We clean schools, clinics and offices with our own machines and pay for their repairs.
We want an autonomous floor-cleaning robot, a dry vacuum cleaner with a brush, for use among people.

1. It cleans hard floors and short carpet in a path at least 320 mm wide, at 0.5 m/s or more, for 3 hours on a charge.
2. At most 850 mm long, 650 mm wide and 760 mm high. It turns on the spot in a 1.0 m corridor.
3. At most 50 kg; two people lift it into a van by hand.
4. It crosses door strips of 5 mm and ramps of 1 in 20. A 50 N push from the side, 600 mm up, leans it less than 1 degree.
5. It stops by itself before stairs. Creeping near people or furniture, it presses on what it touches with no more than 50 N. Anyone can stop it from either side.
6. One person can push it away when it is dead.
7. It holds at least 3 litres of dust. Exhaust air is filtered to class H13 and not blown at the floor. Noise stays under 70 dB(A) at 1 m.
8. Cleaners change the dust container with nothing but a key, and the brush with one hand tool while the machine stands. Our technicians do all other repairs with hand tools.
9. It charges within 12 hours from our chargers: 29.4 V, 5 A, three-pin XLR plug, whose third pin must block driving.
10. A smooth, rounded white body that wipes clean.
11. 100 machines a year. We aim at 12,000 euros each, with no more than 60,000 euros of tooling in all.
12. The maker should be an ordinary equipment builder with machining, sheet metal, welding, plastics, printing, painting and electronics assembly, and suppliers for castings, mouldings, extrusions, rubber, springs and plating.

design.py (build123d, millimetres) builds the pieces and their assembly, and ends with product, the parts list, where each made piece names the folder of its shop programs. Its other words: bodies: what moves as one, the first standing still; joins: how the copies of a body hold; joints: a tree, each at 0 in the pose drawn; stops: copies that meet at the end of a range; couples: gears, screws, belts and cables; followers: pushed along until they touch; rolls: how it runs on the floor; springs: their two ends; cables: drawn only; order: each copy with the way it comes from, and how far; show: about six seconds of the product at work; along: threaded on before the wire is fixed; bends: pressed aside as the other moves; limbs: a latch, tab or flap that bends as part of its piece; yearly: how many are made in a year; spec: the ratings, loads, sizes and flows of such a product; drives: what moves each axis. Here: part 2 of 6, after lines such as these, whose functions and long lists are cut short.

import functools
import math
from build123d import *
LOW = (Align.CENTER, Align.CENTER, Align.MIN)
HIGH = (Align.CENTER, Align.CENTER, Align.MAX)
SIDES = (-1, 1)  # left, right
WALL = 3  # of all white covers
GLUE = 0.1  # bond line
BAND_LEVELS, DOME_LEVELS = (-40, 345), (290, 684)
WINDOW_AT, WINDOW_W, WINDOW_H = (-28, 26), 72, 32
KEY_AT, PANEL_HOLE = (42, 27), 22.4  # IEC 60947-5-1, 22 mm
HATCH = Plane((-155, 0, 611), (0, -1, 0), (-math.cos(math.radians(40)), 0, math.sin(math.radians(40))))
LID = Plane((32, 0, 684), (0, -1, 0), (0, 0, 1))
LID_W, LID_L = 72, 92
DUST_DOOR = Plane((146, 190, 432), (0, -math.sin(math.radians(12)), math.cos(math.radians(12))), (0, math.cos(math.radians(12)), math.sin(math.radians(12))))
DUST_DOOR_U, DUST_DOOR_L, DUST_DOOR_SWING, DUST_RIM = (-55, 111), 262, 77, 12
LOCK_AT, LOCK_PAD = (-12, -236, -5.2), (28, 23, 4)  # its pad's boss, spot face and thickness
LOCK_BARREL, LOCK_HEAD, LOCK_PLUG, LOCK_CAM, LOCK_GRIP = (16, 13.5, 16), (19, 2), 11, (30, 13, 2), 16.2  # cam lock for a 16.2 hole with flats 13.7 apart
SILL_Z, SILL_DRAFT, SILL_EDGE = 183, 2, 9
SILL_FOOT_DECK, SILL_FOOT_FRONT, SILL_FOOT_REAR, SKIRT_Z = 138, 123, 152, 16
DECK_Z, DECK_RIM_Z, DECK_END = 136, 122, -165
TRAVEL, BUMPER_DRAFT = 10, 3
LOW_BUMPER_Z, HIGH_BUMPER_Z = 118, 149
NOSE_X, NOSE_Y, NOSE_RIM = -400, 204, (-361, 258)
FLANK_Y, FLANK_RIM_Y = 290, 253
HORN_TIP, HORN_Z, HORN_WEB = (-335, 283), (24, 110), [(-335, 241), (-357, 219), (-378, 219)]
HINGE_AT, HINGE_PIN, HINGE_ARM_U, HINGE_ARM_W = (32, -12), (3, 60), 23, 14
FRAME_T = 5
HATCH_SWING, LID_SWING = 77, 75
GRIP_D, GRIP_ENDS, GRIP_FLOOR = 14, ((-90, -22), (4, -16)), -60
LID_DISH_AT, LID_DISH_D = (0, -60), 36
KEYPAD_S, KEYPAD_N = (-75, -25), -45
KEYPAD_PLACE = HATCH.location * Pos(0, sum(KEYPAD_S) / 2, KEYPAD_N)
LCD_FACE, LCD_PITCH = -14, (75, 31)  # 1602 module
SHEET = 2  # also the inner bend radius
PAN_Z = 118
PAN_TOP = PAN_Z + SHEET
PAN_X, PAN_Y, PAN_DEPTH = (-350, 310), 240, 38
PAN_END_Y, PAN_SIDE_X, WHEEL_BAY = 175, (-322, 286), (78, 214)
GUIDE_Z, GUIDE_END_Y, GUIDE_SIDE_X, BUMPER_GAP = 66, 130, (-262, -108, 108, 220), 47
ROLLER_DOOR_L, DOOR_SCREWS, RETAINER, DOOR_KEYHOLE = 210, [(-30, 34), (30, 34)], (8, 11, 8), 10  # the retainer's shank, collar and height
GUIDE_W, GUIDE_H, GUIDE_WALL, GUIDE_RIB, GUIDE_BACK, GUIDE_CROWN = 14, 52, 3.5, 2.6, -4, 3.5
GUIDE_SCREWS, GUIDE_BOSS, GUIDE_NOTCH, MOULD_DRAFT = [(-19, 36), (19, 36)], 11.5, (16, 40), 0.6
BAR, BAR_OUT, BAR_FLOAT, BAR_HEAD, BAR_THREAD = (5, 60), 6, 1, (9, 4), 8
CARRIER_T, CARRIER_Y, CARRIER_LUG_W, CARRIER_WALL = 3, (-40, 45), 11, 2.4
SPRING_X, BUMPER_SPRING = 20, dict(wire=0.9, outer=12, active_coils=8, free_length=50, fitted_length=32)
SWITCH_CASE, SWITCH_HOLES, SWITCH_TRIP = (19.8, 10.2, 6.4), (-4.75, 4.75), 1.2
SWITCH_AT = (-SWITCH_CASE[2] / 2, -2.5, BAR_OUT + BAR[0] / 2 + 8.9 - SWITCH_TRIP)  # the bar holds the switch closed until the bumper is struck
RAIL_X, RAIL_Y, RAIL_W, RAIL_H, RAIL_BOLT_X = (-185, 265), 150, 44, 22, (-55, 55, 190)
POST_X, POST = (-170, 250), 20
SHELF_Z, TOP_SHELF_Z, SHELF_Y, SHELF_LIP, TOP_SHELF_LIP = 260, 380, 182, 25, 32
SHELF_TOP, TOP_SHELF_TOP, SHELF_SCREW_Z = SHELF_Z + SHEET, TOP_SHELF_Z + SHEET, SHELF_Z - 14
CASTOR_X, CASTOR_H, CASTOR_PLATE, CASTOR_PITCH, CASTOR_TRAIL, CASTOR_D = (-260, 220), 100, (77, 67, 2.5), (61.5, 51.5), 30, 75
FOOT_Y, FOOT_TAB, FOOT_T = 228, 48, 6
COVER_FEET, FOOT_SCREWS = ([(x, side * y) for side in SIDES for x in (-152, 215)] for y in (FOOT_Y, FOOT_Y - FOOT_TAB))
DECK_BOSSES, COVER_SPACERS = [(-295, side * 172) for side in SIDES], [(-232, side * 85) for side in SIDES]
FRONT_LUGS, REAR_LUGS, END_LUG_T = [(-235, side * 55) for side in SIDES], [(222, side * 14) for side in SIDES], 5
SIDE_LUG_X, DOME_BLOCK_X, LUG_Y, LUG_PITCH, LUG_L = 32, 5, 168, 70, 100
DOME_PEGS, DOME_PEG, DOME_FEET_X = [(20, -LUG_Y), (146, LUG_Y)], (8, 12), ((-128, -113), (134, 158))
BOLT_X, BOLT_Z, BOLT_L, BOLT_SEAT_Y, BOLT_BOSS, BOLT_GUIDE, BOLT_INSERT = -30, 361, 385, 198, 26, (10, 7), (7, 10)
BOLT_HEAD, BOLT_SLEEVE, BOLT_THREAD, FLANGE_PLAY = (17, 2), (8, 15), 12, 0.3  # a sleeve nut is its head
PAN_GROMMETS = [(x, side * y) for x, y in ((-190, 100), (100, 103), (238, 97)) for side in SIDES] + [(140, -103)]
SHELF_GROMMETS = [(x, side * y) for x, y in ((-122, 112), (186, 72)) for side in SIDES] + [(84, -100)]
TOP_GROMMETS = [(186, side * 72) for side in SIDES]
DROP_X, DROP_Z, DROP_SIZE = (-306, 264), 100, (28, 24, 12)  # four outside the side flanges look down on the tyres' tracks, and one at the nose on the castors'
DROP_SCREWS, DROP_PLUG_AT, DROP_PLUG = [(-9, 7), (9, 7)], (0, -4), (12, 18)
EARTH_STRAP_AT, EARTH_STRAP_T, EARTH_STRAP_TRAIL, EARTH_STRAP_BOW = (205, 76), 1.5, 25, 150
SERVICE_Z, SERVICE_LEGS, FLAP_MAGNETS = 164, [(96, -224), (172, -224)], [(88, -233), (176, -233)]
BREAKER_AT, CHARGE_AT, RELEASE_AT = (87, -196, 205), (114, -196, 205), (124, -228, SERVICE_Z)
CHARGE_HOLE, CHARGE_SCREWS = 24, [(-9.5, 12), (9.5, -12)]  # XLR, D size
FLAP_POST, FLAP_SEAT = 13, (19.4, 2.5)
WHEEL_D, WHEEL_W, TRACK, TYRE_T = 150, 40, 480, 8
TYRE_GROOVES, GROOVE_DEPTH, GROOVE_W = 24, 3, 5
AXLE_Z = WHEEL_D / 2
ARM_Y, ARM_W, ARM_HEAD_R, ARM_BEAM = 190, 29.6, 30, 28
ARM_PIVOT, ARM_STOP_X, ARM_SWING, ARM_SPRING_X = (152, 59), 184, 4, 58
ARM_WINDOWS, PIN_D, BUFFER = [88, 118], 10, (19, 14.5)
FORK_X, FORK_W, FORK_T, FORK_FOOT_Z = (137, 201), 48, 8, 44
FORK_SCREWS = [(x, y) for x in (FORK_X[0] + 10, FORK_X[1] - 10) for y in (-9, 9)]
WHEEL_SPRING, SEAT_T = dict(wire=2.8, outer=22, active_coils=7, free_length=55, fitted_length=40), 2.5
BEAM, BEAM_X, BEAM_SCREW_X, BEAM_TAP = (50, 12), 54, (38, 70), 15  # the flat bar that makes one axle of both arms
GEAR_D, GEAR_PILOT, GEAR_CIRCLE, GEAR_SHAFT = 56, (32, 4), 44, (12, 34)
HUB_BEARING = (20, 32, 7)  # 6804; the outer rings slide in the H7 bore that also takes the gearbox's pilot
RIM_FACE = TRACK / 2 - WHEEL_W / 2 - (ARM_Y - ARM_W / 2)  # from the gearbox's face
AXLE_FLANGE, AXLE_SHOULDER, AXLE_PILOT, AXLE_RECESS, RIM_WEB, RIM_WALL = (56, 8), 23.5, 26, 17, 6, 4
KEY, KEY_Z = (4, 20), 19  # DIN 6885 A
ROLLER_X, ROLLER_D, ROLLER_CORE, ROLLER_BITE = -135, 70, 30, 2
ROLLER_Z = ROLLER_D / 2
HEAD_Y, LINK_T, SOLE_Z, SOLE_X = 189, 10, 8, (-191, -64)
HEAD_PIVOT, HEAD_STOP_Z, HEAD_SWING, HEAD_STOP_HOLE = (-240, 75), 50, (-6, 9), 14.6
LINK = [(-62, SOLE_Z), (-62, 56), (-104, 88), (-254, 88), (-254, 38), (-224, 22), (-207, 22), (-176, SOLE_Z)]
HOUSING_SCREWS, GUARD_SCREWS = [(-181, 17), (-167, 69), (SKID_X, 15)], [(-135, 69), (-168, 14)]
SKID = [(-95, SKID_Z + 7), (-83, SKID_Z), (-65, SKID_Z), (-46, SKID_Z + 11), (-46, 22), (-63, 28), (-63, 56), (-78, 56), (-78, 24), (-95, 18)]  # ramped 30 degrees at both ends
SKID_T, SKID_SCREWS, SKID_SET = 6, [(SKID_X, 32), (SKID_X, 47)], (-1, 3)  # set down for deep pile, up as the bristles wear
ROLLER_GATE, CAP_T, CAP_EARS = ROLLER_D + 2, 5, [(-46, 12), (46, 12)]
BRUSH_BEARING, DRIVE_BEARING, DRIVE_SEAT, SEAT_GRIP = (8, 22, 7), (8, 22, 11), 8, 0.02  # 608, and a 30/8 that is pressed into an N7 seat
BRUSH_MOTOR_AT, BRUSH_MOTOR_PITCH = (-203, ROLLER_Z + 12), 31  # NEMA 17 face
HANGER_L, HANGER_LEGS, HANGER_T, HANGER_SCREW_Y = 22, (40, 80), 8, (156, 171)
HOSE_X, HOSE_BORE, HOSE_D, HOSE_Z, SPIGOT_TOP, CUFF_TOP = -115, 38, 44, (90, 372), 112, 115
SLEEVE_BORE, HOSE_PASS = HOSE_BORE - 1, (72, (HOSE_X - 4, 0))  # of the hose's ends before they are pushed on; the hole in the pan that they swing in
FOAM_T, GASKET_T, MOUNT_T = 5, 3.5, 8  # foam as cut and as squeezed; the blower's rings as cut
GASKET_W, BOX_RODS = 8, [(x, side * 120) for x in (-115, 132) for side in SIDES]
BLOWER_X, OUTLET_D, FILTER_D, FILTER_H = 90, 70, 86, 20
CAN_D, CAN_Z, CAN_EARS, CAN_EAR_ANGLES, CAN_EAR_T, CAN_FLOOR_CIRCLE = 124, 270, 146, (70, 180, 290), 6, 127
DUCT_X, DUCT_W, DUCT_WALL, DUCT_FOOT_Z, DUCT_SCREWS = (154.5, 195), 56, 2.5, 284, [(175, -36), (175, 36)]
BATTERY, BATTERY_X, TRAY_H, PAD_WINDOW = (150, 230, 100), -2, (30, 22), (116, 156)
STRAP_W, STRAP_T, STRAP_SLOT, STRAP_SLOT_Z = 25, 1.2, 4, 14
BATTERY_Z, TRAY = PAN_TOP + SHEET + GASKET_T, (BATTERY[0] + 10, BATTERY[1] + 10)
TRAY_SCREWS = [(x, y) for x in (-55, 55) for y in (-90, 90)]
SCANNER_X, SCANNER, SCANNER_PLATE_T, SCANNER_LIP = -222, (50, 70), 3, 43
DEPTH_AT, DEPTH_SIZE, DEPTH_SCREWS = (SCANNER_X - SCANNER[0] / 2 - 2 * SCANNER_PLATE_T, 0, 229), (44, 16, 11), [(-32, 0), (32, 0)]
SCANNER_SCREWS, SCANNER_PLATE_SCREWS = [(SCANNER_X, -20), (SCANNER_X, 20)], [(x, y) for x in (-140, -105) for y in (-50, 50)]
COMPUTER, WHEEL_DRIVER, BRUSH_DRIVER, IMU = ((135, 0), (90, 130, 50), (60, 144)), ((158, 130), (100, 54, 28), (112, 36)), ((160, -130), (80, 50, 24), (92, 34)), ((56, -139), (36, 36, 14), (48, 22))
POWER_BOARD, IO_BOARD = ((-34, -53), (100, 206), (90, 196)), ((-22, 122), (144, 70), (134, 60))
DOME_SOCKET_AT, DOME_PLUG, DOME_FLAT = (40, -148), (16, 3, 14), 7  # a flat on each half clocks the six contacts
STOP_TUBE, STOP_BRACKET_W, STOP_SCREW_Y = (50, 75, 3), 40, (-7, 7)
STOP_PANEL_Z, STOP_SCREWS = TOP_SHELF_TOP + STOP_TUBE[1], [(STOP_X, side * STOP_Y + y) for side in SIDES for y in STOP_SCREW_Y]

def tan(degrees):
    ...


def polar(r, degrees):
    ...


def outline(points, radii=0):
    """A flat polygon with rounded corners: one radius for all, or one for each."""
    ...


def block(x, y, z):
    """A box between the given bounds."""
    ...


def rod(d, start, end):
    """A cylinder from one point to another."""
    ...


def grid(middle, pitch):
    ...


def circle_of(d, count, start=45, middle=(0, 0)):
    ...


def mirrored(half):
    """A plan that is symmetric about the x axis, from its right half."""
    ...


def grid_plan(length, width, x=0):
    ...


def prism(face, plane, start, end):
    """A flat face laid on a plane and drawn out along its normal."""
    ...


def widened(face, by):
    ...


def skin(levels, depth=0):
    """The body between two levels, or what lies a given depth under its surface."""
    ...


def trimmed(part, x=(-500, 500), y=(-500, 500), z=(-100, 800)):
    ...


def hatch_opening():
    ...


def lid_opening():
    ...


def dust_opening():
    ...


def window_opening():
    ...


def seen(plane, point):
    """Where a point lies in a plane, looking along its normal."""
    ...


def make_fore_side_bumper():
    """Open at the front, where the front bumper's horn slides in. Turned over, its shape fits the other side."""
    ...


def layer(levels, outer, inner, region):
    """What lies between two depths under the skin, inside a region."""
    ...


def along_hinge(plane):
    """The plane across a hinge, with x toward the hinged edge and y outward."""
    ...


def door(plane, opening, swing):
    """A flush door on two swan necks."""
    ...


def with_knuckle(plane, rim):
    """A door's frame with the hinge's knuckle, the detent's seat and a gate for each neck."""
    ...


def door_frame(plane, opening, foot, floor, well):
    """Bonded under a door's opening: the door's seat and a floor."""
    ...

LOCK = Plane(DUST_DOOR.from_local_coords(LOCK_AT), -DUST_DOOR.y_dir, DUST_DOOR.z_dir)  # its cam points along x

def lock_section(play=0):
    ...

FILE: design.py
def make_dust_door():
    """A cam lock shuts it. Two ribs lead on from its necks."""
    boss, spot, thick = LOCK_PAD
    ribs = [outline([(u - 1.5, -10), (u + 1.5, -10), (u + 1.5, LOCK_AT[1] + boss), (u - 1.5, LOCK_AT[1] + boss)]) for u in (-HINGE_ARM_U, HINGE_ARM_U)]
    with BuildPart() as part:
        add(door(DUST_DOOR, dust_opening(), DUST_DOOR_SWING))
        add([layer(DOME_LEVELS, 1, WALL + FRAME_T, prism(rib, DUST_DOOR, -40, 10)) for rib in ribs])
        add(Part() + (prism(Face(Wire.make_circle(boss / 2)), LOCK, -thick, 10) & skin(DOME_LEVELS, 1)))
        add([prism(Face(Wire.make_circle(spot / 2)), LOCK, 0, 10), prism(lock_section(0.1), LOCK, -thick, 0)], mode=Mode.SUBTRACT)
    return part.part


def dome_peg(at):
    d, length = DOME_PEG
    with BuildPart() as peg:
        with Locations((*at, TOP_SHELF_TOP)):
            Cylinder(d / 2, length, align=HIGH)
        chamfer(peg.edges().sort_by(Axis.Z)[0], 2.5)
    return peg.part


def along_bolt(d, start, end):
    return rod(d, (BOLT_X, start, BOLT_Z), (BOLT_X, end, BOLT_Z))


def make_dust_door_frame():
    """Bonded under the dust door's opening. It has the lock's keeper, the dome's two right feet and the seat of its bolt; its sill keeps spilt dirt off the boards."""
    (low, high), (u, s), inner, reach = DUST_DOOR_U, seen(DUST_DOOR, (BOLT_X, BOLT_SEAT_Y, BOLT_Z)), SHELF_Y + FLANGE_PLAY, BOLT_BOSS / 2 + 4
    front, foot = -DUST_DOOR_L - DUST_RIM, low - DUST_RIM
    rim = outline([(foot, front), (high + DUST_RIM, front), (high + DUST_RIM, DUST_RIM), (38, DUST_RIM), (38, 48), (-38, 48), (foot, DUST_RIM + 4),
                   (foot, s + reach), (u - reach, s + reach), (u - reach, s - reach), (foot, s - reach)], [5, 25, 5, 5, 5, 5, 5, 3, 10, 10, 3])
    keeper = outline([(LOCK_CAM[0] - 8, -14), (LOCK_CAM[0] + 4, -14), (LOCK_CAM[0] + 4, 14), (LOCK_CAM[0] - 8, 14)])
    inside = [block((-90, DOME_FEET_X[1][1]), (inner, 300), (TOP_SHELF_Z - 5, TOP_SHELF_Z)), along_bolt(BOLT_BOSS, inner, 300), prism(keeper, LOCK, 0.2 - LOCK_GRIP, 10),
              *(block(x, (LUG_Y - 10, 300), (TOP_SHELF_TOP, TOP_SHELF_TOP + 8)) for x in DOME_FEET_X)]
    with BuildPart() as frame:
        add(layer(DOME_LEVELS, WALL + GLUE, WALL + FRAME_T, prism(rim, DUST_DOOR, -70, 20)))
        add(prism(widened(dust_opening(), -4), DUST_DOOR, -70, 20), mode=Mode.SUBTRACT)
        add([Part() + (body & skin(DOME_LEVELS, WALL + 1)) for body in inside] + [dome_peg(DOME_PEGS[1])])
        add([along_bolt(BOLT_SLEEVE[0] + 1, inner, 300), along_bolt(BOLT_HEAD[0] + 1, BOLT_SEAT_Y, 300)], mode=Mode.SUBTRACT)
    return with_knuckle(DUST_DOOR, frame.part)


def make_hatch():
    return door(HATCH, hatch_opening(), HATCH_SWING)


def make_hatch_frame():
    with BuildPart() as frame:
        add(door_frame(HATCH, hatch_opening(), KEYPAD_S[0] - 10, KEYPAD_N, KEYPAD_S))
        add(prism(outline(grid_plan(8, 8), 2), Plane(KEYPAD_PLACE), -WALL - 1, 1), mode=Mode.SUBTRACT)  # for the keypad's tail
    return frame.part


def make_top_lid():
    with BuildPart() as lid:
        add(door(LID, lid_opening(), LID_SWING))
        add((prism(Face(Wire.make_circle(LID_DISH_D / 2, Plane(LID_DISH_AT))), LID, -20, 5) - skin(DOME_LEVELS, 1)), mode=Mode.SUBTRACT)
        add(prism(outline([(-9, -LID_L), (9, -LID_L), (9, 4 - LID_L), (-9, 4 - LID_L)], 1.5), LID, -20, 5), mode=Mode.SUBTRACT)  # nail notch
    return lid.part


def make_lid_frame():
    """A bar spans its well: the handle by which the dome is lifted off."""
    s, n = GRIP_ENDS[1]
    with BuildPart() as frame:
        add(door_frame(LID, lid_opening(), -LID_L - 12, GRIP_FLOOR, (-LID_L, -25)))
        add(rod(GRIP_D, *(LID.from_local_coords((0, *end)) for end in GRIP_ENDS)))
        add(prism(outline([(s - 6, n - 9), (HINGE_AT[0] - 8, n - 9), (HINGE_AT[0] - 8, -WALL - 3), (s - 6, -WALL - 3)], [4, 0, 0, 0]), along_hinge(LID), -GRIP_D / 2 - 1, GRIP_D / 2 + 1))
    return frame.part


def make_display_bezel():
    """Lines the window and carries the display behind it; in the console's plane."""
    window = window_opening()
    with BuildPart() as bezel:
        extrude(Plane.XY.offset(-WALL - GLUE) * widened(window, 3), amount=-2)
        extrude(Plane.XY.offset(LCD_FACE) * widened(window, -0.3), amount=-LCD_FACE - 0.3)
        extrude(Plane.XY.offset(LCD_FACE + 2) * widened(window, -3), amount=20, mode=Mode.SUBTRACT)
        extrude(Plane.XY.offset(-2.5) * widened(window, -1.6), amount=5, mode=Mode.SUBTRACT)  # seat of the pane
        with Locations((*WINDOW_AT, LCD_FACE)):
            Box(64, 17, 6, mode=Mode.SUBTRACT)
        for x, y in grid(WINDOW_AT, LCD_PITCH):
            add(rod(4.6, (x, y, LCD_FACE - 7.8), (x, y, -WALL - 1)))
            add(rod(1.7, (x, y, LCD_FACE - 7.8), (x, y, LCD_FACE - 1)), mode=Mode.SUBTRACT)
    return bezel.part


def make_window_pane():
    with BuildPart() as pane:
        extrude(widened(window_opening(), -1.9), amount=2)
    return pane.part


def connector_section(play=0):
    """Of both halves of the dome's connector, or of their seats: round, with one flat."""
    with BuildSketch() as section:
        Circle(DOME_PLUG[0] / 2 + play)
        with Locations((DOME_FLAT + play, 0)):
            Rectangle(DOME_PLUG[0], DOME_PLUG[0], align=(Align.MIN, Align.CENTER), mode=Mode.SUBTRACT)
    return section.face()


def wall_block(levels, x, z, height):
    """A foot with an upright pad that is bonded to the left wall."""
    with BuildPart() as part:
        add(trimmed(skin(levels, WALL + GLUE), (x - LUG_L / 2, x + LUG_L / 2), (-300, 10 - LUG_Y), (z, z + height)))
        add(trimmed(skin(levels, 2 * WALL + 1), (x - LUG_L, x + LUG_L), (-300, 0), (z + 6, z + height + 1)), mode=Mode.SUBTRACT)
    return part.part


def make_cover_lug():
    with BuildPart() as lug:
        add(wall_block(BAND_LEVELS, SIDE_LUG_X, SHELF_TOP, 32))
        add([rod(5, (x, -LUG_Y, SHELF_TOP), (x, -LUG_Y, SHELF_TOP + 6)) for x in (SIDE_LUG_X - LUG_PITCH / 2, SIDE_LUG_X + LUG_PITCH / 2)], mode=Mode.SUBTRACT)
    return lug.part


def make_dome_block():
    """The dome's left foot. Its peg finds the top shelf, its tongue takes the dome's bolt, and it carries the contacts, which part as the dome is lifted."""
    (d, gap, height), inner, foot = DOME_PLUG, -SHELF_Y - FLANGE_PLAY, BOLT_Z - BOLT_BOSS / 2
    tongue = outline([(inner, TOP_SHELF_TOP + 1), (inner, foot + 5), (inner - 4, foot), (-300, foot), (-300, TOP_SHELF_TOP + 1)])
    with BuildPart() as part:
        add(wall_block(DOME_LEVELS, DOME_BLOCK_X, TOP_SHELF_TOP, 36))
        add([dome_peg(DOME_PEGS[0]), Part() + (prism(tongue, Plane.YZ, BOLT_X - BOLT_BOSS / 2, BOLT_X + BOLT_BOSS / 2) & skin(DOME_LEVELS, WALL + GLUE))])
        add(along_bolt(BOLT_INSERT[0], inner, inner - BOLT_INSERT[1] - 2), mode=Mode.SUBTRACT)
        with Locations((*DOME_SOCKET_AT, TOP_SHELF_TOP)):
            Cylinder(d / 2 + 5, height, align=LOW)
            Cylinder(d / 2 + 2.5, gap, align=LOW, mode=Mode.SUBTRACT)
        extrude(Pos(*DOME_SOCKET_AT, TOP_SHELF_TOP) * connector_section(GLUE), amount=height, mode=Mode.SUBTRACT)
    return part.part


def make_bolt_guide():
    """Leads the dome's bolt from one flange of the top shelf to the other, and bears its pull."""
    return tube(*BOLT_GUIDE, 2 * SHELF_Y, -SHELF_Y)


def make_cover_foot():
    """Bonded under a left sill. Its tab reaches in to where a driver comes down inside the cover."""
    top = SILL_Z - (FOOT_Y - 220) * tan(SILL_DRAFT) - WALL - GLUE - PAN_TOP
    with BuildPart() as foot:
        Cylinder(9, top + 5, align=LOW)
        split(bisect_by=Plane((0, 0, top), z_dir=(0, -tan(SILL_DRAFT), 1)), keep=Keep.BOTTOM)
        extrude(outline([(-7, 0), (7, 0), (7, FOOT_TAB + 6), (-7, FOOT_TAB + 6)], [0, 0, 5, 5]), amount=FOOT_T)
        add(prism(outline([(0, 1), (FOOT_TAB - 6, 1), (FOOT_TAB - 6, FOOT_T), (0, 36)]), Plane.YZ, -1.5, 1.5))
        add(rod(4.5, (0, FOOT_TAB, 0), (0, FOOT_TAB, FOOT_T)), mode=Mode.SUBTRACT)
    return foot.part


DECK_BOSS = (18, 5)


def make_deck_boss():
    return tube(*DECK_BOSS, DECK_Z - WALL - PAN_TOP)


def make_bumper_horn():
    """The stepped end of the front bumper, which slides into a side bumper."""
    along = Vector(NOSE_RIM[0] - NOSE_X, NOSE_RIM[1] - NOSE_Y).normalized()
    inward = Vector(along.Y, -along.X)
    start = Vector(NOSE_X, NOSE_Y) + inward * (WALL + GLUE) + along * 22
    end = start + along * ((HORN_TIP[1] - start.Y) / along.Y)
    face = [tuple(p)[:2] for p in (start, end)]
    with BuildPart() as horn:
        extrude(Plane.XY.offset(HORN_Z[0]) * outline(face + [HORN_TIP] + HORN_WEB), amount=HORN_Z[1] - HORN_Z[0])
        room = [tuple(p + inward * WALL)[:2] for p in (start - along * 10, end + along * 10)] + [(-300, 250), (-350, 190)]
        extrude(Plane.XY.offset(HORN_Z[0] + WALL) * outline(room), amount=HORN_Z[1] - HORN_Z[0] - 2 * WALL, mode=Mode.SUBTRACT)
    return horn.part


def make_service_panel():
    """Under the flap. The breaker and the charge socket face out through the tall part of its opening."""
    y, z = BREAKER_AT[1:]
    face = Plane(CHARGE_AT, (1, 0, 0), (0, -1, 0))
    with BuildPart() as panel:
        add(block((76, 188), (-245, y + 4), (SERVICE_Z - 5, SERVICE_Z)))
        add(block((76, 131), (y, y + 4), (SERVICE_Z, z + 20)))
        add(prism(outline([(y + 1, SERVICE_Z - 5), (y + 16, SERVICE_Z - 5), (y + 4, z + 20), (y + 1, z + 20)]), Plane.YZ, 128, 131))  # rib
        add([rod(14, (*p, PAN_TOP), (*p, SERVICE_Z - 1)) for p in SERVICE_LEGS])
        add([rod(7, face.from_local_coords(p), face.from_local_coords((*p, -10))) for p in CHARGE_SCREWS])
        with Locations(*[(*p, SERVICE_Z) for p in FLAP_MAGNETS]):
            Cylinder(FLAP_SEAT[0] / 2 + 1, FLAP_SEAT[1], align=LOW)
            Cone(FLAP_POST / 2 + 0.2, FLAP_SEAT[0] / 2, FLAP_SEAT[1], align=LOW, mode=Mode.SUBTRACT)
            Cylinder(4.1, 3, align=HIGH, mode=Mode.SUBTRACT)
        add([rod(5, (*p, PAN_TOP), (*p, PAN_TOP + 12)) for p in SERVICE_LEGS], mode=Mode.SUBTRACT)
        add([rod(d, face.from_local_coords(p), face.from_local_coords((*p, -10))) for d, p in [(CHARGE_HOLE, (0, 0))] + [(2.3, p) for p in CHARGE_SCREWS]], mode=Mode.SUBTRACT)
        add([rod(12.3, BREAKER_AT, (BREAKER_AT[0], y + 4, z)), rod(PANEL_HOLE, RELEASE_AT, (*RELEASE_AT[:2], SERVICE_Z - 5))], mode=Mode.SUBTRACT)
    return panel.part


# ---------------------------------------------------------------- bumper guides; z points out of the pan's flange
# A bumper floats: two springs hold its two upright bars against the outer ends of their slots, and nothing else guides it.
# Struck low, high or off centre, it tips about the far end of a bar; so it can't wedge, and a bar always leaves its switch.
CARRIER_Z = BUMPER_GAP - CARRIER_T
SPRING_SEAT_Z, SLOT_END_Z = CARRIER_Z - BUMPER_SPRING["fitted_length"], BAR_OUT + BAR[0] / 2
BAR_FOOT, GUIDE_TOP = GUIDE_H / 2 - BAR[1], SLOT_END_Z + GUIDE_WALL


def tube(outer, inner, length, start=0):
    with BuildPart() as part:
        with Locations((0, 0, start)):
            Cylinder(outer / 2, length, align=LOW)
            Cylinder(inner / 2, length, align=LOW, mode=Mode.SUBTRACT)
    return part.part


def switch_pilots():
    """Start and end of the holes for the switch's screws."""
    x, y, z = SWITCH_AT
    return [((-x, y + v, z), (8 - x, y + v, z)) for v in SWITCH_HOLES]


def make_bumper_guide(drilled=True):
    """A plate, parted at its underside: the slot's walls and the ribs below it, the switch's seat and the spring's cup above.
    The slot's ends are crowned, so that the carrier's lugs rock on them. The cup's rim ends the stroke."""
    h, w, slot, (x, y, z) = GUIDE_H / 2, GUIDE_W / 2, BAR[0] / 2 + BAR_FLOAT, SWITCH_AT
    (screw_x, screw_y), ear, cup, lean = GUIDE_SCREWS[1], GUIDE_BOSS / 2 + 1.5, BUMPER_SPRING["outer"] / 2 + 0.75, (SLOT_END_Z - GUIDE_BACK) * tan(MOULD_DRAFT)
    parting, face, rib_y, half = Plane.XY.offset(SLOT_END_Z), Plane.XY.offset(GUIDE_TOP), 16, SWITCH_CASE[0] / 2 + 0.5
    ears = [(screw_x + ear, screw_y + ear), (screw_x - ear, screw_y + ear), (w + 1, h), (-w - 1, h), (ear - screw_x, screw_y + ear), (-screw_x - ear, screw_y + ear)]
    plan = [(-w - 1, -h), (w + 1, -h), (SPRING_X + cup + 4, -cup - 2), (SPRING_X + cup + 4, cup + 2), *ears, (-screw_x - ear, rib_y - 4), (-w - 1, rib_y - 4)]
    with BuildPart() as guide:
        extrude(parting * outline(plan, [0, 0, 6, 6, 6, 6, 0, 0, 6, 6, 4, 2]), amount=GUIDE_WALL, taper=MOULD_DRAFT)
        window = outline([(-GUIDE_W, y - half), (-x, y - half), (-x, y + half), (-GUIDE_W, y + half)])
        extrude(parting * window, amount=GUIDE_WALL, taper=-MOULD_DRAFT, mode=Mode.SUBTRACT)
        for side in SIDES:
            loft([Plane.XY.offset(level) * outline(grid_plan(w - slot - 2 * inset, 2 * reach, side * (w + slot) / 2)) for level, inset, reach in ((SLOT_END_Z, 0, h), (GUIDE_BACK, lean, h - GUIDE_CROWN))])
        with BuildSketch(parting):
            with Locations(*GUIDE_SCREWS):
                Circle(GUIDE_BOSS / 2)
            for side, foot in zip(SIDES, (rib_y, -cup)):
                with Locations((side * screw_x, (foot + screw_y) / 2)):
                    Rectangle(GUIDE_RIB, screw_y - foot + GUIDE_RIB)
            with Locations(*[(side * (screw_x + w - 1) / 2, v) for side, v in ((-1, rib_y), (1, rib_y), (1, 0))]):
                Rectangle(screw_x - w + 1, GUIDE_RIB)
        extrude(amount=-SLOT_END_Z, taper=MOULD_DRAFT)
        with BuildSketch(face):
            seat = GUIDE_WALL * tan(MOULD_DRAFT) - x
            add(outline([(seat, y - half), (w - 0.5, y - half), (w - 0.5, y + half), (seat, y + half)]))
            with Locations(*[(SPRING_X / 2 + 1, y + v) for v in SWITCH_HOLES]):
                Rectangle(SPRING_X - w - 1, GUIDE_WALL + 0.7)
        extrude(amount=z + 4 - GUIDE_TOP, taper=MOULD_DRAFT)
        spring_seat = Plane((SPRING_X, 0, SPRING_SEAT_Z))
        extrude(spring_seat * Face(Wire.make_circle(cup + 3)), amount=CARRIER_Z - TRAVEL - SPRING_SEAT_Z, taper=MOULD_DRAFT)
        extrude(spring_seat * Face(Wire.make_circle(cup)), amount=CARRIER_Z, taper=-MOULD_DRAFT, mode=Mode.SUBTRACT)
        add([rod(5.5, (*p, 0), (*p, GUIDE_TOP)) for p in GUIDE_SCREWS] + [rod(1.7, *ends) for ends in switch_pilots() if drilled], mode=Mode.SUBTRACT)
    return guide.part


def carrier_lug(side, wall=0):
    """The lower or upper lug, or the pocket that cores it out. Its inner face is nearest to the guide at the end of the stroke."""
    inner, outer, root = (GUIDE_H / 2, GUIDE_H / 2 + BAR_THREAD, CARRIER_Y[1]) if side > 0 else (GUIDE_H / 2 + 1, -BAR_FOOT - 0.5, -CARRIER_Y[0])
    r, slope = CARRIER_LUG_W / 2, tan(MOULD_DRAFT)
    tip, knee, back = BAR_OUT + r if wall else BAR_OUT - r, BAR_OUT + r, BUMPER_GAP if wall else CARRIER_Z
    levels = [(tip, outer - 0.1), *[(knee, outer)] * (tip < knee), (CARRIER_Z, root), *[(back, root + 0.1)] * (back > CARRIER_Z)]
    across = [(inner + wall + (SLOT_END_Z + TRAVEL - n) * slope, n) for n in (back, tip)] + [(v - wall, n) for n, v in levels]
    plan = mirrored([(n, r - wall + (n - BAR_OUT) * slope) for n in (back, tip)])
    with BuildPart() as lug:
        add(prism(outline([(side * v, n) for v, n in across]), Plane.YZ, -2 * r, 2 * r))
        add(prism(outline(plan, [0, 1, 1, 0] if wall else [0, r - 1, r - 1, 0]), Plane.ZX, -GUIDE_H, GUIDE_H), mode=Mode.INTERSECT)
    return lug.part


def carrier_bores():
    """The upper one takes an M4 insert, the lower one the bar."""
    return [rod(bore, (0, side * (GUIDE_H / 2 - 1), BAR_OUT), (0, side * GUIDE_H, BAR_OUT)) for side, bore in zip(SIDES, (BAR[0] + 0.3, 5))]


def carrier_pockets():
    return [carrier_lug(side, CARRIER_WALL) for side in SIDES] + [Pos(SPRING_X, 0, BUMPER_GAP) * Cone(1.4, 2.6, 6.5, align=HIGH, mode=Mode.PRIVATE)]


def make_bumper_carrier():
    """Solvent-bonded inside a bumper, on a jig. Its upper lug lies on the guide and bears the bumper's weight."""
    hollows = carrier_bores() + carrier_pockets()
    lugs, (low, high) = [carrier_lug(side) for side in SIDES], (CARRIER_Y[0] - 1, CARRIER_Y[1] + 1)
    with BuildPart() as carrier:
        with BuildSketch(Plane.XY.offset(CARRIER_Z)):
            add(outline([(-10, low), (12, low), (SPRING_X + 10, -10), (SPRING_X + 10, 10), (12, high), (-10, high)], 3))
        extrude(amount=CARRIER_T - GLUE, taper=MOULD_DRAFT)
        add(lugs)
        fillet([e for wire in carrier.faces().filter_by(Plane.XY).sort_by(Axis.Z)[-2].inner_wires() for e in wire.edges()], 0.7)
        with Locations((SPRING_X, 0, CARRIER_Z)):
            Cone(3.5, BUMPER_SPRING["outer"] / 2 - BUMPER_SPRING["wire"] - 0.3, 6, align=HIGH)
        add(hollows, mode=Mode.SUBTRACT)
    return carrier.part


def coil(spring):
    with BuildPart() as part:
        Cylinder(spring["outer"] / 2, spring["fitted_length"], align=LOW)
        Hole(spring["outer"] / 2 - spring["wire"])
    return part.part


def make_bumper_spring():
    return coil(BUMPER_SPRING)


# ---------------------------------------------------------------- sheet metal; each base lies on z = 0
def flange(a, b, height, t=SHEET):
    """A square bend along the base's edge from a to b, the metal lying to its left; a negative height folds down."""
    along, way = (Vector(b) - Vector(a)).normalized(), math.copysign(1, height)
    plane = Plane(Vector(a) + Vector(0, 0, t / 2), (along.Y, -along.X, 0), -along)
    with BuildSketch() as section:
        with Locations((0, way * 1.5 * t)):
            Circle(2 * t)
            Circle(t, mode=Mode.SUBTRACT)
            Rectangle(2 * t, 2 * t, align=(Align.MIN, Align.MAX if way > 0 else Align.MIN), mode=Mode.INTERSECT)
        with Locations((1.5 * t, way * (abs(height) + t) / 2)):
            Rectangle(t, abs(height) - 2 * t)
    return prism(section.face(), plane, -(Vector(b) - Vector(a)).length, 0)


def pierced(face, *holes):
    """A sketch with groups of holes, each (diameter, places)."""
    with BuildSketch() as sketch:
        add(face)
        for d, places in holes:
            with Locations(*places):
                Circle(d / 2, mode=Mode.SUBTRACT)
    return sketch.sketch


BEND = 2 * SHEET  # from a flange's outer face to the flat
CLINCH_HOLE = {3: 4.2, 4: 5.4, 5: 6.4}
POSTS = [(x, side * RAIL_Y) for x in POST_X for side in SIDES]
RAIL_BOLTS = [(x, side * RAIL_Y) for x in RAIL_BOLT_X for side in SIDES]
CASTOR_BOLTS = [p for x in CASTOR_X for p in grid((x, 0), CASTOR_PITCH)]
FORK_BOLTS = [(x, side * ARM_Y + y) for side in SIDES for x, y in FORK_SCREWS]
HANGER_BOLTS = [(HEAD_PIVOT[0], side * y) for side in SIDES for y in HANGER_SCREW_Y]
SPRING_SEATS = [(ARM_SPRING_X, side * ARM_Y) for side in SIDES]
TRAY_BOLTS = [(BATTERY_X + x, y) for x, y in TRAY_SCREWS]
SIDE_LUGS = [(SIDE_LUG_X + i * LUG_PITCH / 2, side * LUG_Y) for side in SIDES for i in SIDES]
CAN_BOLTS, CAN_FLOOR_BOLTS = [(BLOWER_X + x, y) for x, y in (polar(CAN_EARS / 2, a) for a in CAN_EAR_ANGLES)], circle_of(CAN_FLOOR_CIRCLE, 3, 60)
SHELF_UNIT_BOLTS = [p for middle, _, pitch in (WHEEL_DRIVER, BRUSH_DRIVER, IMU) for p in grid(middle, pitch)]
COMPUTER_BOLTS = grid(COMPUTER[0], COMPUTER[2])


def board_holes(middle, pitch):
    """At the corners, and halfway along the long edges."""
    return grid(middle, pitch) + grid(middle, [p if p == min(pitch) else 0 for p in pitch])[::3]


POWER_BOLTS, IO_BOLTS = (board_holes(middle, pitch) for middle, _, pitch in (POWER_BOARD, IO_BOARD))
BOARD_BOLTS = POWER_BOLTS + IO_BOLTS


def station(x, y, out, z=GUIDE_Z):
    return Plane((x, y, z), Vector(0, 0, 1).cross(Vector(out)), out)


# two guides for each bumper
BUMPERS = {"front bumper": [station(PAN_X[0], side * GUIDE_END_Y, (-1, 0, 0)) for side in SIDES],
           **{f"{hand} {end} bumper": [station(x, side * PAN_Y, (0, side, 0)) for x in xs]
              for end, xs in (("fore", GUIDE_SIDE_X[:2]), ("aft", GUIDE_SIDE_X[2:])) for side, hand in zip(SIDES, ("left", "right"))},
           "rear bumper": [station(PAN_X[1], side * GUIDE_END_Y, (1, 0, 0)) for side in SIDES]}
STATIONS = [plane for pair in BUMPERS.values() for plane in pair]
ON_DOOR, ON_PAN = 2, (1, 3, 4, 0, 5)  # of the bumpers; those on the pan in the order in which they are fitted
ROLLER_DOOR, DOOR_STATIONS = station(sum(GUIDE_SIDE_X[:2]) / 2, PAN_Y, (0, 1, 0)), BUMPERS["right fore bumper"]
DROP_STATIONS = [station(x, side * PAN_Y - SHEET * (side > 0 > x), (0, side, 0), DROP_Z) for x in DROP_X for side in SIDES] + [station(PAN_X[0], 0, (-1, 0, 0), DROP_Z)]


def discs(d, points):
    return [Face(Wire.make_circle(d / 2, Plane(p))) for p in points]


def guide_cuts(hole):
    return [outline(grid_plan(GUIDE_NOTCH[0], 2 * GUIDE_NOTCH[1]), 2), *discs(hole, GUIDE_SCREWS)]


def make_chassis_pan():
    """The right fore flange stands back by the roller door's thickness; the door's nuts find its holes."""
    (x0, x1), y, (bay_x, bay_y) = (PAN_X[0] + BEND, PAN_X[1] - BEND), PAN_Y - BEND, WHEEL_BAY
    half = [(x1, PAN_END_Y), (PAN_SIDE_X[1], y), (bay_x, y), (bay_x, bay_y), (-bay_x, bay_y), (-bay_x, y), (PAN_SIDE_X[0], y), (x0, PAN_END_Y)]
    plan, radii = [(u, v - SHEET * (u < 0 and v == y)) for u, v in mirrored(half)], [0, 0, 0, 8, 8, 0, 0, 0]
    with BuildPart() as pan:
        extrude(pierced(outline(plan, radii * 2), (9, CASTOR_BOLTS), (5.5, POSTS + FORK_BOLTS + HANGER_BOLTS), (CLINCH_HOLE[5], RAIL_BOLTS),
                        (4.5, DECK_BOSSES + COVER_SPACERS + SERVICE_LEGS), (CLINCH_HOLE[4], SPRING_SEATS + TRAY_BOLTS + COMPUTER_BOLTS + FOOT_SCREWS + [EARTH_STRAP_AT]),
                        (20, PAN_GROMMETS), (HOSE_PASS[0], [HOSE_PASS[1]])), amount=SHEET)
        add([flange(plan[k - 1], plan[k], -PAN_DEPTH) for k in (0, 2, 6, 8, 10, 14)])
        patterns = [([plane for k in ON_PAN for plane in STATIONS[2 * k:2 * k + 2]], guide_cuts(CLINCH_HOLE[5])),
                    ([plane.offset(-SHEET) for plane in DOOR_STATIONS], guide_cuts(CLINCH_BODY[5][0] + 0.8)), ([ROLLER_DOOR.offset(-SHEET)], discs(CLINCH_HOLE[5], DOOR_SCREWS)),
                    (DROP_STATIONS, discs(DROP_PLUG[0] + 1, [DROP_PLUG_AT]) + discs(CLINCH_HOLE[3], DROP_SCREWS))]
        add([Pos(0, 0, -PAN_Z) * prism(cut, plane, -SHEET, 0) for planes, cuts in patterns for plane in planes for cut in cuts], mode=Mode.SUBTRACT)
    return pan.part


def make_roller_door():
    """Its outer face on z = 0, with y up."""
    x, low, high = ROLLER_DOOR_L / 2, PAN_TOP - PAN_DEPTH - GUIDE_Z, PAN_Z - GUIDE_Z
    with BuildPart() as plate:
        extrude(pierced(outline([(-x, low), (x, low), (x, high), (-x, high)], 3), (RETAINER[0], DOOR_SCREWS)), amount=-SHEET)
        add([prism(cut, Plane(ROLLER_DOOR.to_local_coords(plane.origin)), -SHEET, 0) for plane in DOOR_STATIONS for cut in guide_cuts(CLINCH_HOLE[5])], mode=Mode.SUBTRACT)
    return plate.part


DOOR_KEYHOLES = [(p.X, -FLANK_Y, SKIRT_Z + LOW_BUMPER_Z - p.Z) for p in map(ROLLER_DOOR.from_local_coords, DOOR_SCREWS)]


def make_door_bumper():
    """A fore side bumper with two holes, through which a hexagon key reaches the door's screws."""
    with BuildPart() as bumper:
        add(make_fore_side_bumper())
        add([rod(DOOR_KEYHOLE, (x, y, z), (x, y + 2 * WALL, z)) for x, y, z in DOOR_KEYHOLES], mode=Mode.SUBTRACT)
    return bumper.part


def make_rail():
    """Stiffens the pan across the wheel bays and serves as a cable trough."""
    y = RAIL_W / 2 - BEND
    plan = mirrored([(RAIL_X[1], y), (RAIL_X[0], y)])
    with BuildPart() as rail:
        extrude(pierced(outline(plan), (5.5, [(x, 0) for x in POST_X + RAIL_BOLT_X])), amount=SHEET)
        add([flange(plan[k - 1], plan[k], RAIL_H) for k in (1, 3)])
    return rail.part


POST_Z, POST_TAP = PAN_TOP + SHEET, 14


def make_post():
    length = TOP_SHELF_Z - POST_Z
    with BuildPart() as post:
        Box(POST, POST, length, align=LOW)
        add([rod(5, (0, 0, 0), (0, 0, POST_TAP)), rod(5, (0, 0, length), (0, 0, length - POST_TAP))], mode=Mode.SUBTRACT)
        add(rod(5, (-POST, 0, SHELF_SCREW_Z - POST_Z), (POST, 0, SHELF_SCREW_Z - POST_Z)), mode=Mode.SUBTRACT)
    return post.part


def make_shelf():
    x0, x1, y = POST_X[0] + POST / 2 + BEND, POST_X[1] - POST / 2 - BEND, RAIL_Y + 14
    plan = mirrored([(x1, y), (110, SHELF_Y), (-100, SHELF_Y), (x0, y)])
    with BuildPart() as shelf:
        extrude(pierced(outline(plan), (CLINCH_HOLE[4], SIDE_LUGS + REAR_LUGS + SCANNER_PLATE_SCREWS), (CLINCH_HOLE[3], SHELF_UNIT_BOLTS + BOARD_BOLTS),
                        (30, SHELF_GROMMETS), (HOSE_D + 8, [(HOSE_X, 0)]), (CAN_D + 16, [(BLOWER_X, 0)])), amount=SHEET)
        add([flange(plan[k - 1], plan[k], -SHELF_LIP) for k in (0, 4)])
        add([rod(5.5, (-300, side * RAIL_Y, SHELF_SCREW_Z - SHELF_Z), (300, side * RAIL_Y, SHELF_SCREW_Z - SHELF_Z)) for side in SIDES], mode=Mode.SUBTRACT)
    return shelf.part


def duct_plan(inset=0):
    return outline(grid_plan(DUCT_X[1] - DUCT_X[0] - 2 * inset, DUCT_W - 2 * inset, sum(DUCT_X) / 2))

def make_top_shelf():
    """A driver reaches the side covers' screws through the four outer holes."""
    x0, x1, y = POST_X[0] - POST / 2, POST_X[1] + POST / 2, RAIL_Y + POST / 2
    plan = mirrored([(x1, y), (170, SHELF_Y - BEND), (-90, SHELF_Y - BEND), (x0, y)])
    with BuildPart() as shelf:
        extrude(pierced(outline(plan, [8, 0, 0, 8] * 2), (5.5, POSTS), (6.6, BOX_RODS), (CLINCH_HOLE[4], CAN_BOLTS + STOP_SCREWS + DUCT_SCREWS), (30, TOP_GROMMETS),
                        (9, SIDE_LUGS), (DOME_PEG[0] + 1, DOME_PEGS), (HOSE_D + 4, [(HOSE_X, 0)]), (OUTLET_D, [(BLOWER_X, 0)])), amount=SHEET)
        extrude(duct_plan(DUCT_WALL), amount=SHEET, mode=Mode.SUBTRACT)
        extrude(Pos(DOME_SOCKET_AT) * connector_section(0.1), amount=SHEET, mode=Mode.SUBTRACT)
        add([flange(plan[k - 1], plan[k], -TOP_SHELF_LIP) for k in (2, 6)])
        add(Pos(0, 0, -TOP_SHELF_Z) * along_bolt(BOLT_GUIDE[0] + 2 * GLUE, -SHELF_Y, SHELF_Y), mode=Mode.SUBTRACT)
    return shelf.part


def make_stop_bracket():
    """A slice of box tube, which bears a blow on the button. Its screws are reached through the button's hole."""
    width, height, wall = STOP_TUBE
    with BuildPart() as bracket:
        Box(width, STOP_BRACKET_W, height, align=LOW)
        with Locations((0, 0, wall)):
            Box(width - 2 * wall, STOP_BRACKET_W, height - 2 * wall, align=LOW, mode=Mode.SUBTRACT)
        add([rod(PANEL_HOLE, (0, 0, height - wall), (0, 0, height))] + [rod(4.5, (0, y, 0), (0, y, wall)) for y in STOP_SCREW_Y], mode=Mode.SUBTRACT)
    return bracket.part


def make_battery_tray():
    """Its ends are low, so that the pack lifts over them and slides out to the left."""
    x, y, relief = TRAY[0] / 2 - BEND, TRAY[1] / 2 - BEND, 3
    plan = mirrored([(x, y - relief), (x - relief, y), (relief - x, y), (-x, y - relief)])
    with BuildPart() as tray:
        extrude(pierced(outline(plan), (4.5, TRAY_SCREWS)), amount=SHEET)
        add([flange(plan[k - 1], plan[k], height) for k, height in zip((0, 2, 4, 6), TRAY_H * 2)])
        with BuildSketch(Plane.XZ):
            with Locations((0, STRAP_SLOT_Z)):
                SlotCenterToCenter(STRAP_W + 1, STRAP_SLOT)
        extrude(amount=TRAY[1], both=True, mode=Mode.SUBTRACT)
    return tray.part


def make_battery_pad():
    with BuildPart() as pad:
        extrude(pierced(outline(grid_plan(BATTERY[0] - 4, BATTERY[1] - 4), 6), (12, TRAY_SCREWS)), amount=FOAM_T)
        extrude(outline(grid_plan(*PAD_WINDOW), 6), amount=FOAM_T, mode=Mode.SUBTRACT)
    return pad.part


def make_scanner_plate():
    """Its lip ends above the scanner's plane and carries the depth sensor."""
    plan = mirrored([(-150, 34), (-95, 34), (-95, 66), (SCANNER_X - SCANNER[0] / 2, 66)])
    x, z = DEPTH_AT[0], DEPTH_AT[2] - SHELF_TOP
    with BuildPart() as plate:
        extrude(pierced(outline(plan, [6, 6, 6, 0, 0, 6, 6, 6]), (4.5, SCANNER_PLATE_SCREWS), (3.4, SCANNER_SCREWS), (CLINCH_HOLE[4], FRONT_LUGS)), amount=SCANNER_PLATE_T)
        add(flange(plan[3], plan[4], -SCANNER_LIP, SCANNER_PLATE_T))
        add([rod(CLINCH_HOLE[3], (x, y, z), (x + SCANNER_PLATE_T, y, z)) for y, _ in DEPTH_SCREWS], mode=Mode.SUBTRACT)
    return plate.part


RISER_W = 70


def make_castor_riser():
    with BuildPart() as riser:
        Box(CASTOR_PLATE[0], RISER_W, PAN_Z - CASTOR_H, align=LOW)
        with GridLocations(*CASTOR_PITCH, 2, 2):
            Hole(4.25)
    return riser.part


# ---------------------------------------------------------------- wheel arms; in the arm's frame y is up and z runs along the axle
ARM_PIVOT_AT, ARM_STOP_AT = (ARM_PIVOT[0], ARM_PIVOT[1] - AXLE_Z), (ARM_STOP_X, ARM_PIVOT[1] - AXLE_Z)
ARM_BACK, ARM_BELLY, SEAT_TAP = ARM_PIVOT_AT[1] + ARM_BEAM / 2, ARM_PIVOT_AT[1] - ARM_BEAM / 2, 12
BEAM_L, BEAM_Z, BEAM_BOLTS = round(2 * ARM_Y + ARM_W), AXLE_Z + ARM_BELLY - BEAM[1], [(x, side * ARM_Y) for side in SIDES for x in BEAM_SCREW_X]


def arm_outline():
    with BuildSketch() as arm:
        Circle(ARM_HEAD_R)
        with Locations((0, ARM_PIVOT_AT[1])):
            Rectangle(ARM_STOP_X, ARM_BEAM, align=(Align.MIN, Align.CENTER))
        with Locations(ARM_STOP_AT):
            Circle(ARM_BEAM / 2)
        fillet(arm.vertices().sort_by_distance((ARM_HEAD_R, ARM_BACK))[0], 10)
    return arm.face()


def make_wheel_arm():
    """Symmetric about its middle, so that one arm serves both sides."""
    with BuildPart() as arm:
        extrude(pierced(arm_outline(), (HUB_BEARING[1], [(0, 0)]), (5.5, circle_of(GEAR_CIRCLE, 4)), (PIN_D + 2, [ARM_PIVOT_AT]), (BUFFER[0], [ARM_STOP_AT]),
                        (BUFFER[0], [(x, ARM_PIVOT_AT[1]) for x in ARM_WINDOWS])), amount=ARM_W / 2, both=True)
        chamfer([e for e in arm.edges().filter_by(GeomType.CIRCLE) if e.is_closed and round(2 * e.radius) in (HUB_BEARING[1], PIN_D + 2)], 0.4)
        add(rod(4, (ARM_SPRING_X, ARM_BACK, 0), (ARM_SPRING_X, ARM_BACK - SEAT_TAP, 0)), mode=Mode.SUBTRACT)
        add([rod(6, (x, ARM_BELLY, 0), (x, ARM_BELLY + BEAM_TAP, 0)) for x in BEAM_SCREW_X], mode=Mode.SUBTRACT)
    return arm.part


def make_axle_beam():
    """Bolted under both arms, so that the wheels rise and fall together and hold the body in roll, with some 300 N m a degree."""
    with BuildPart() as beam:
        extrude(pierced(outline(grid_plan(BEAM[0], BEAM_L, BEAM_X)), (6.6, BEAM_BOLTS)), amount=BEAM[1])
    return beam.part


def make_arm_fork():
    """A length of channel, its back on z = 0."""
    depth = PAN_Z - FORK_FOOT_Z
    with BuildPart() as fork:
        add(block(FORK_X, (-FORK_W / 2, FORK_W / 2), (-depth, 0)))
        add(block(FORK_X, (FORK_T - FORK_W / 2, FORK_W / 2 - FORK_T), (-depth, -FORK_T)), mode=Mode.SUBTRACT)
        add([rod(PIN_D, (x, -FORK_W, ARM_PIVOT[1] - PAN_Z), (x, FORK_W, ARM_PIVOT[1] - PAN_Z)) for x in (ARM_PIVOT[0], ARM_STOP_X)], mode=Mode.SUBTRACT)
        add([rod(5, (*p, 0), (*p, -FORK_T)) for p in FORK_SCREWS], mode=Mode.SUBTRACT)
    return fork.part


PIN_PLAY, PIN_HEAD, PIN_GROOVE, PIN_END = 0.04, (14, 2.5), (8, 1.05), 4  # groove for DIN 6799 8


def make_arm_pin():
    with BuildPart() as pin:
        Cylinder((PIN_D - PIN_PLAY) / 2, FORK_W + PIN_END, align=LOW)
        chamfer(pin.edges().sort_by(Axis.Z)[-1], 0.6)
        Cylinder(PIN_HEAD[0] / 2, PIN_HEAD[1], align=HIGH)
        with Locations((0, 0, FORK_W + 0.2)):
            Cylinder(PIN_D, PIN_GROOVE[1], align=LOW, mode=Mode.SUBTRACT)
            Cylinder(PIN_GROOVE[0] / 2, PIN_GROOVE[1], align=LOW)
    return pin.part


BUFFER_L, BUFFER_GRIP = 28, 0.6


def make_stop_buffer():
    return tube(BUFFER[0] + BUFFER_GRIP, BUFFER[1], BUFFER_L, -BUFFER_L / 2)


SEAT_SPIGOT = (15.6, 7.5)


def make_spring_seat():
    with BuildPart() as seat:
        Cylinder(SEAT_SPIGOT[0] / 2, SEAT_T + SEAT_SPIGOT[1], align=LOW)
        chamfer(seat.edges().sort_by(Axis.Z)[-1], 1)
        Cylinder(WHEEL_SPRING["outer"] / 2 + 1, SEAT_T, align=LOW)
        Hole(2.25)
    return seat.part


def make_wheel_spring():
    return coil(WHEEL_SPRING)


# along the gearmotor's axis, from its face
AXLE_START, AXLE_FLOOR, AXLE_END = GEAR_PILOT[1] + 0.5, GEAR_SHAFT[1] + 0.5, RIM_FACE + RIM_WEB - 1
SPACER = (AXLE_SHOULDER, HUB_BEARING[0] + 0.1, ARM_W - AXLE_START - 2 * HUB_BEARING[2])
AXLE_SEAT, PILOT_PLAY, KEYWAY_TO = HUB_BEARING[0] + 0.01, 0.05, GEAR_SHAFT[0] / 2 + 1.8  # k5 seat; keyway to DIN 6885


def make_bearing_spacer():
    return tube(*SPACER)


def make_wheel_axle():
    """Its two bearings take the robot's weight off the gearbox. With the end screw out, it slides from the arm with them."""
    with BuildPart() as axle:
        add(rod(AXLE_SEAT, (0, 0, AXLE_START), (0, 0, ARM_W)))
        add(rod(AXLE_SHOULDER, (0, 0, ARM_W), (0, 0, RIM_FACE)))
        add(rod(AXLE_FLANGE[0], (0, 0, RIM_FACE - AXLE_FLANGE[1]), (0, 0, RIM_FACE)))
        add(rod(AXLE_PILOT - PILOT_PLAY, (0, 0, RIM_FACE), (0, 0, AXLE_END)))
        ends = axle.edges().filter_by(GeomType.CIRCLE).sort_by(Axis.Z)
        chamfer([ends[0], ends[-1]], 0.5)
        add([rod(GEAR_SHAFT[0], (0, 0, 0), (0, 0, AXLE_END)), rod(AXLE_RECESS, (0, 0, AXLE_FLOOR), (0, 0, AXLE_END))], mode=Mode.SUBTRACT)
        add(block((0, KEYWAY_TO), (-KEY[0] / 2, KEY[0] / 2), (0, AXLE_FLOOR)), mode=Mode.SUBTRACT)
        add([rod(5, (*p, ARM_W), (*p, RIM_FACE)) for p in circle_of(GEAR_CIRCLE, 4)], mode=Mode.SUBTRACT)
    return axle.part


RIM_D, RIM_ROOT = WHEEL_D - 2 * TYRE_T, 1


def make_wheel_rim():
    with BuildPart() as rim:
        Cylinder(RIM_D / 2, WHEEL_W, align=LOW)
        with Locations((0, 0, RIM_WEB)):
            Cylinder(RIM_D / 2 - RIM_WALL, WHEEL_W, align=LOW, mode=Mode.SUBTRACT)
        fillet(rim.edges().filter_by(GeomType.CIRCLE).group_by(Axis.Z)[1], RIM_ROOT)
        Hole(AXLE_PILOT / 2)
        with Locations(*circle_of(GEAR_CIRCLE, 4)):
            Hole(2.75)
    return rim.part


def make_tyre():
    """Grooves across its tread catch the edge of a door strip, where dust leaves too little friction to climb it."""
    with BuildPart() as tyre:
        Cylinder(WHEEL_D / 2, WHEEL_W, align=LOW)
        fillet(tyre.edges().filter_by(GeomType.CIRCLE), 4)
        Hole(RIM_D / 2)
        with PolarLocations(WHEEL_D / 2, TYRE_GROOVES, 180 / TYRE_GROOVES):  # the tread between two grooves stands on the floor
            Box(2 * GROOVE_DEPTH, GROOVE_W, 3 * WHEEL_W, mode=Mode.SUBTRACT)
    return tyre.part


# ---------------------------------------------------------------- brush head
ROLLER_AT = (ROLLER_X, ROLLER_Z)
BRUSH_MOTOR_SCREWS, BELT_TAKE_UP, LINK_RELIEF, MOTOR_PASS = grid(BRUSH_MOTOR_AT, (BRUSH_MOTOR_PITCH,) * 2), 3, 16, 26
HEAD_STOP_AT = (HEAD_PIVOT[0], HEAD_STOP_Z)
LINK_STOP_AT = tuple(a + b for a, b in zip(HEAD_PIVOT, polar(HEAD_PIVOT[1] - HEAD_STOP_Z, 270 - sum(HEAD_SWING) / 2)))  # on the stop screw halfway through the swing
CAP_SCREWS = [(ROLLER_X + x, ROLLER_Z + z) for x, z in CAP_EARS]


def roller_gate(width, foot):
    """Round about the roller's axis, and straight down to a level."""
    with BuildSketch() as gate:
        Circle(width / 2)
        Rectangle(width, ROLLER_Z, align=(Align.CENTER, Align.MAX))
        with Locations((0, foot - ROLLER_Z)):
            Rectangle(2 * width, width, align=(Align.CENTER, Align.MAX), mode=Mode.SUBTRACT)
    return gate.face()


def on_link(side, points):
    """A link is seen from its inside face, with y up; so the robot's x runs the other way on the left one."""
    return [(side * x, z) for x, z in points]


def link_blank(side):
    """The roller passes through the right link's gate."""
    roller, motor = on_link(side, [ROLLER_AT, BRUSH_MOTOR_AT])
    with BuildSketch() as blank:
        add(outline(on_link(side, LINK), 6))
        if side < 0:
            add(pierced(blank.face(), (LINK_RELIEF, [roller]), (MOTOR_PASS, [motor])), mode=Mode.REPLACE)
        else:
            add(Pos(roller) * roller_gate(ROLLER_GATE, 0), mode=Mode.SUBTRACT)
    return blank.face()


def link(side):
    """A side plate of the brush head, its inside face on z = 0; the left one carries the drive."""
    flip = functools.partial(on_link, side)
    with BuildPart() as plate:
        extrude(pierced(link_blank(side), (10, flip([HEAD_PIVOT])), (HEAD_STOP_HOLE, flip([LINK_STOP_AT])), (4, flip(HOUSING_SCREWS + SKID_SCREWS + CAP_SCREWS * (side > 0)))), amount=-LINK_T)
        if side < 0:
            with Locations(*flip([ROLLER_AT])):
                Cylinder((DRIVE_BEARING[1] - SEAT_GRIP) / 2, DRIVE_SEAT, align=HIGH, mode=Mode.SUBTRACT)
            with BuildSketch():
                with Locations(*flip(BRUSH_MOTOR_SCREWS)):
                    SlotCenterToCenter(BELT_TAKE_UP, 3.4)
                with Locations(*flip(GUARD_SCREWS)):
                    Circle(1.5)
            extrude(amount=-LINK_T, mode=Mode.SUBTRACT)
    return plate.part


def make_bearing_cap():
    """Fills the right link's gate. With its two thumb screws out it pulls off, and the roller follows it off its drive shaft."""
    lip = ROLLER_GATE / 2 + 2.5
    with BuildPart() as cap:
        extrude(roller_gate(ROLLER_GATE - 0.4, SOLE_Z), amount=LINK_T)
        chamfer([e for e in cap.faces().sort_by(Axis.Z)[0].edges() if e.center().Y > SOLE_Z - ROLLER_Z + 1], 1)
        with BuildSketch(Plane.XY.offset(LINK_T)):
            add(roller_gate(2 * lip, SOLE_Z))
            with Locations(*[(x / 2, y) for x, y in CAP_EARS]):
                SlotCenterToCenter(CAP_EARS[1][0], 16)
            with Locations(*CAP_EARS):
                Circle(2.25, mode=Mode.SUBTRACT)
        extrude(amount=CAP_T)
        Cylinder((BRUSH_BEARING[1] + GLUE) / 2, BRUSH_BEARING[2], align=LOW, mode=Mode.SUBTRACT)
        Cylinder(LINK_RELIEF / 2, BRUSH_BEARING[2] + 2, align=LOW, mode=Mode.SUBTRACT)
    return cap.part


def make_skid():
    """The head rides the floor on two of these, and their slots set the roller's bite; y is up."""
    low, high = SKID_SET
    with BuildPart() as skid:
        with BuildSketch():
            add(outline(SKID, [2, 10, 10, 2, 2, 6, 4, 4, 4, 2]))
            for width, (x, z) in [(4.5, p) for p in SKID_SCREWS] + [(8.5, HOUSING_SCREWS[2])]:
                with Locations((x, z - (low + high) / 2)):
                    SlotCenterToCenter(high - low, width, rotation=90, mode=Mode.SUBTRACT)
        extrude(amount=SKID_T)
    return skid.part


def make_left_link():
    return link(-1)


def make_right_link():
    return link(1)
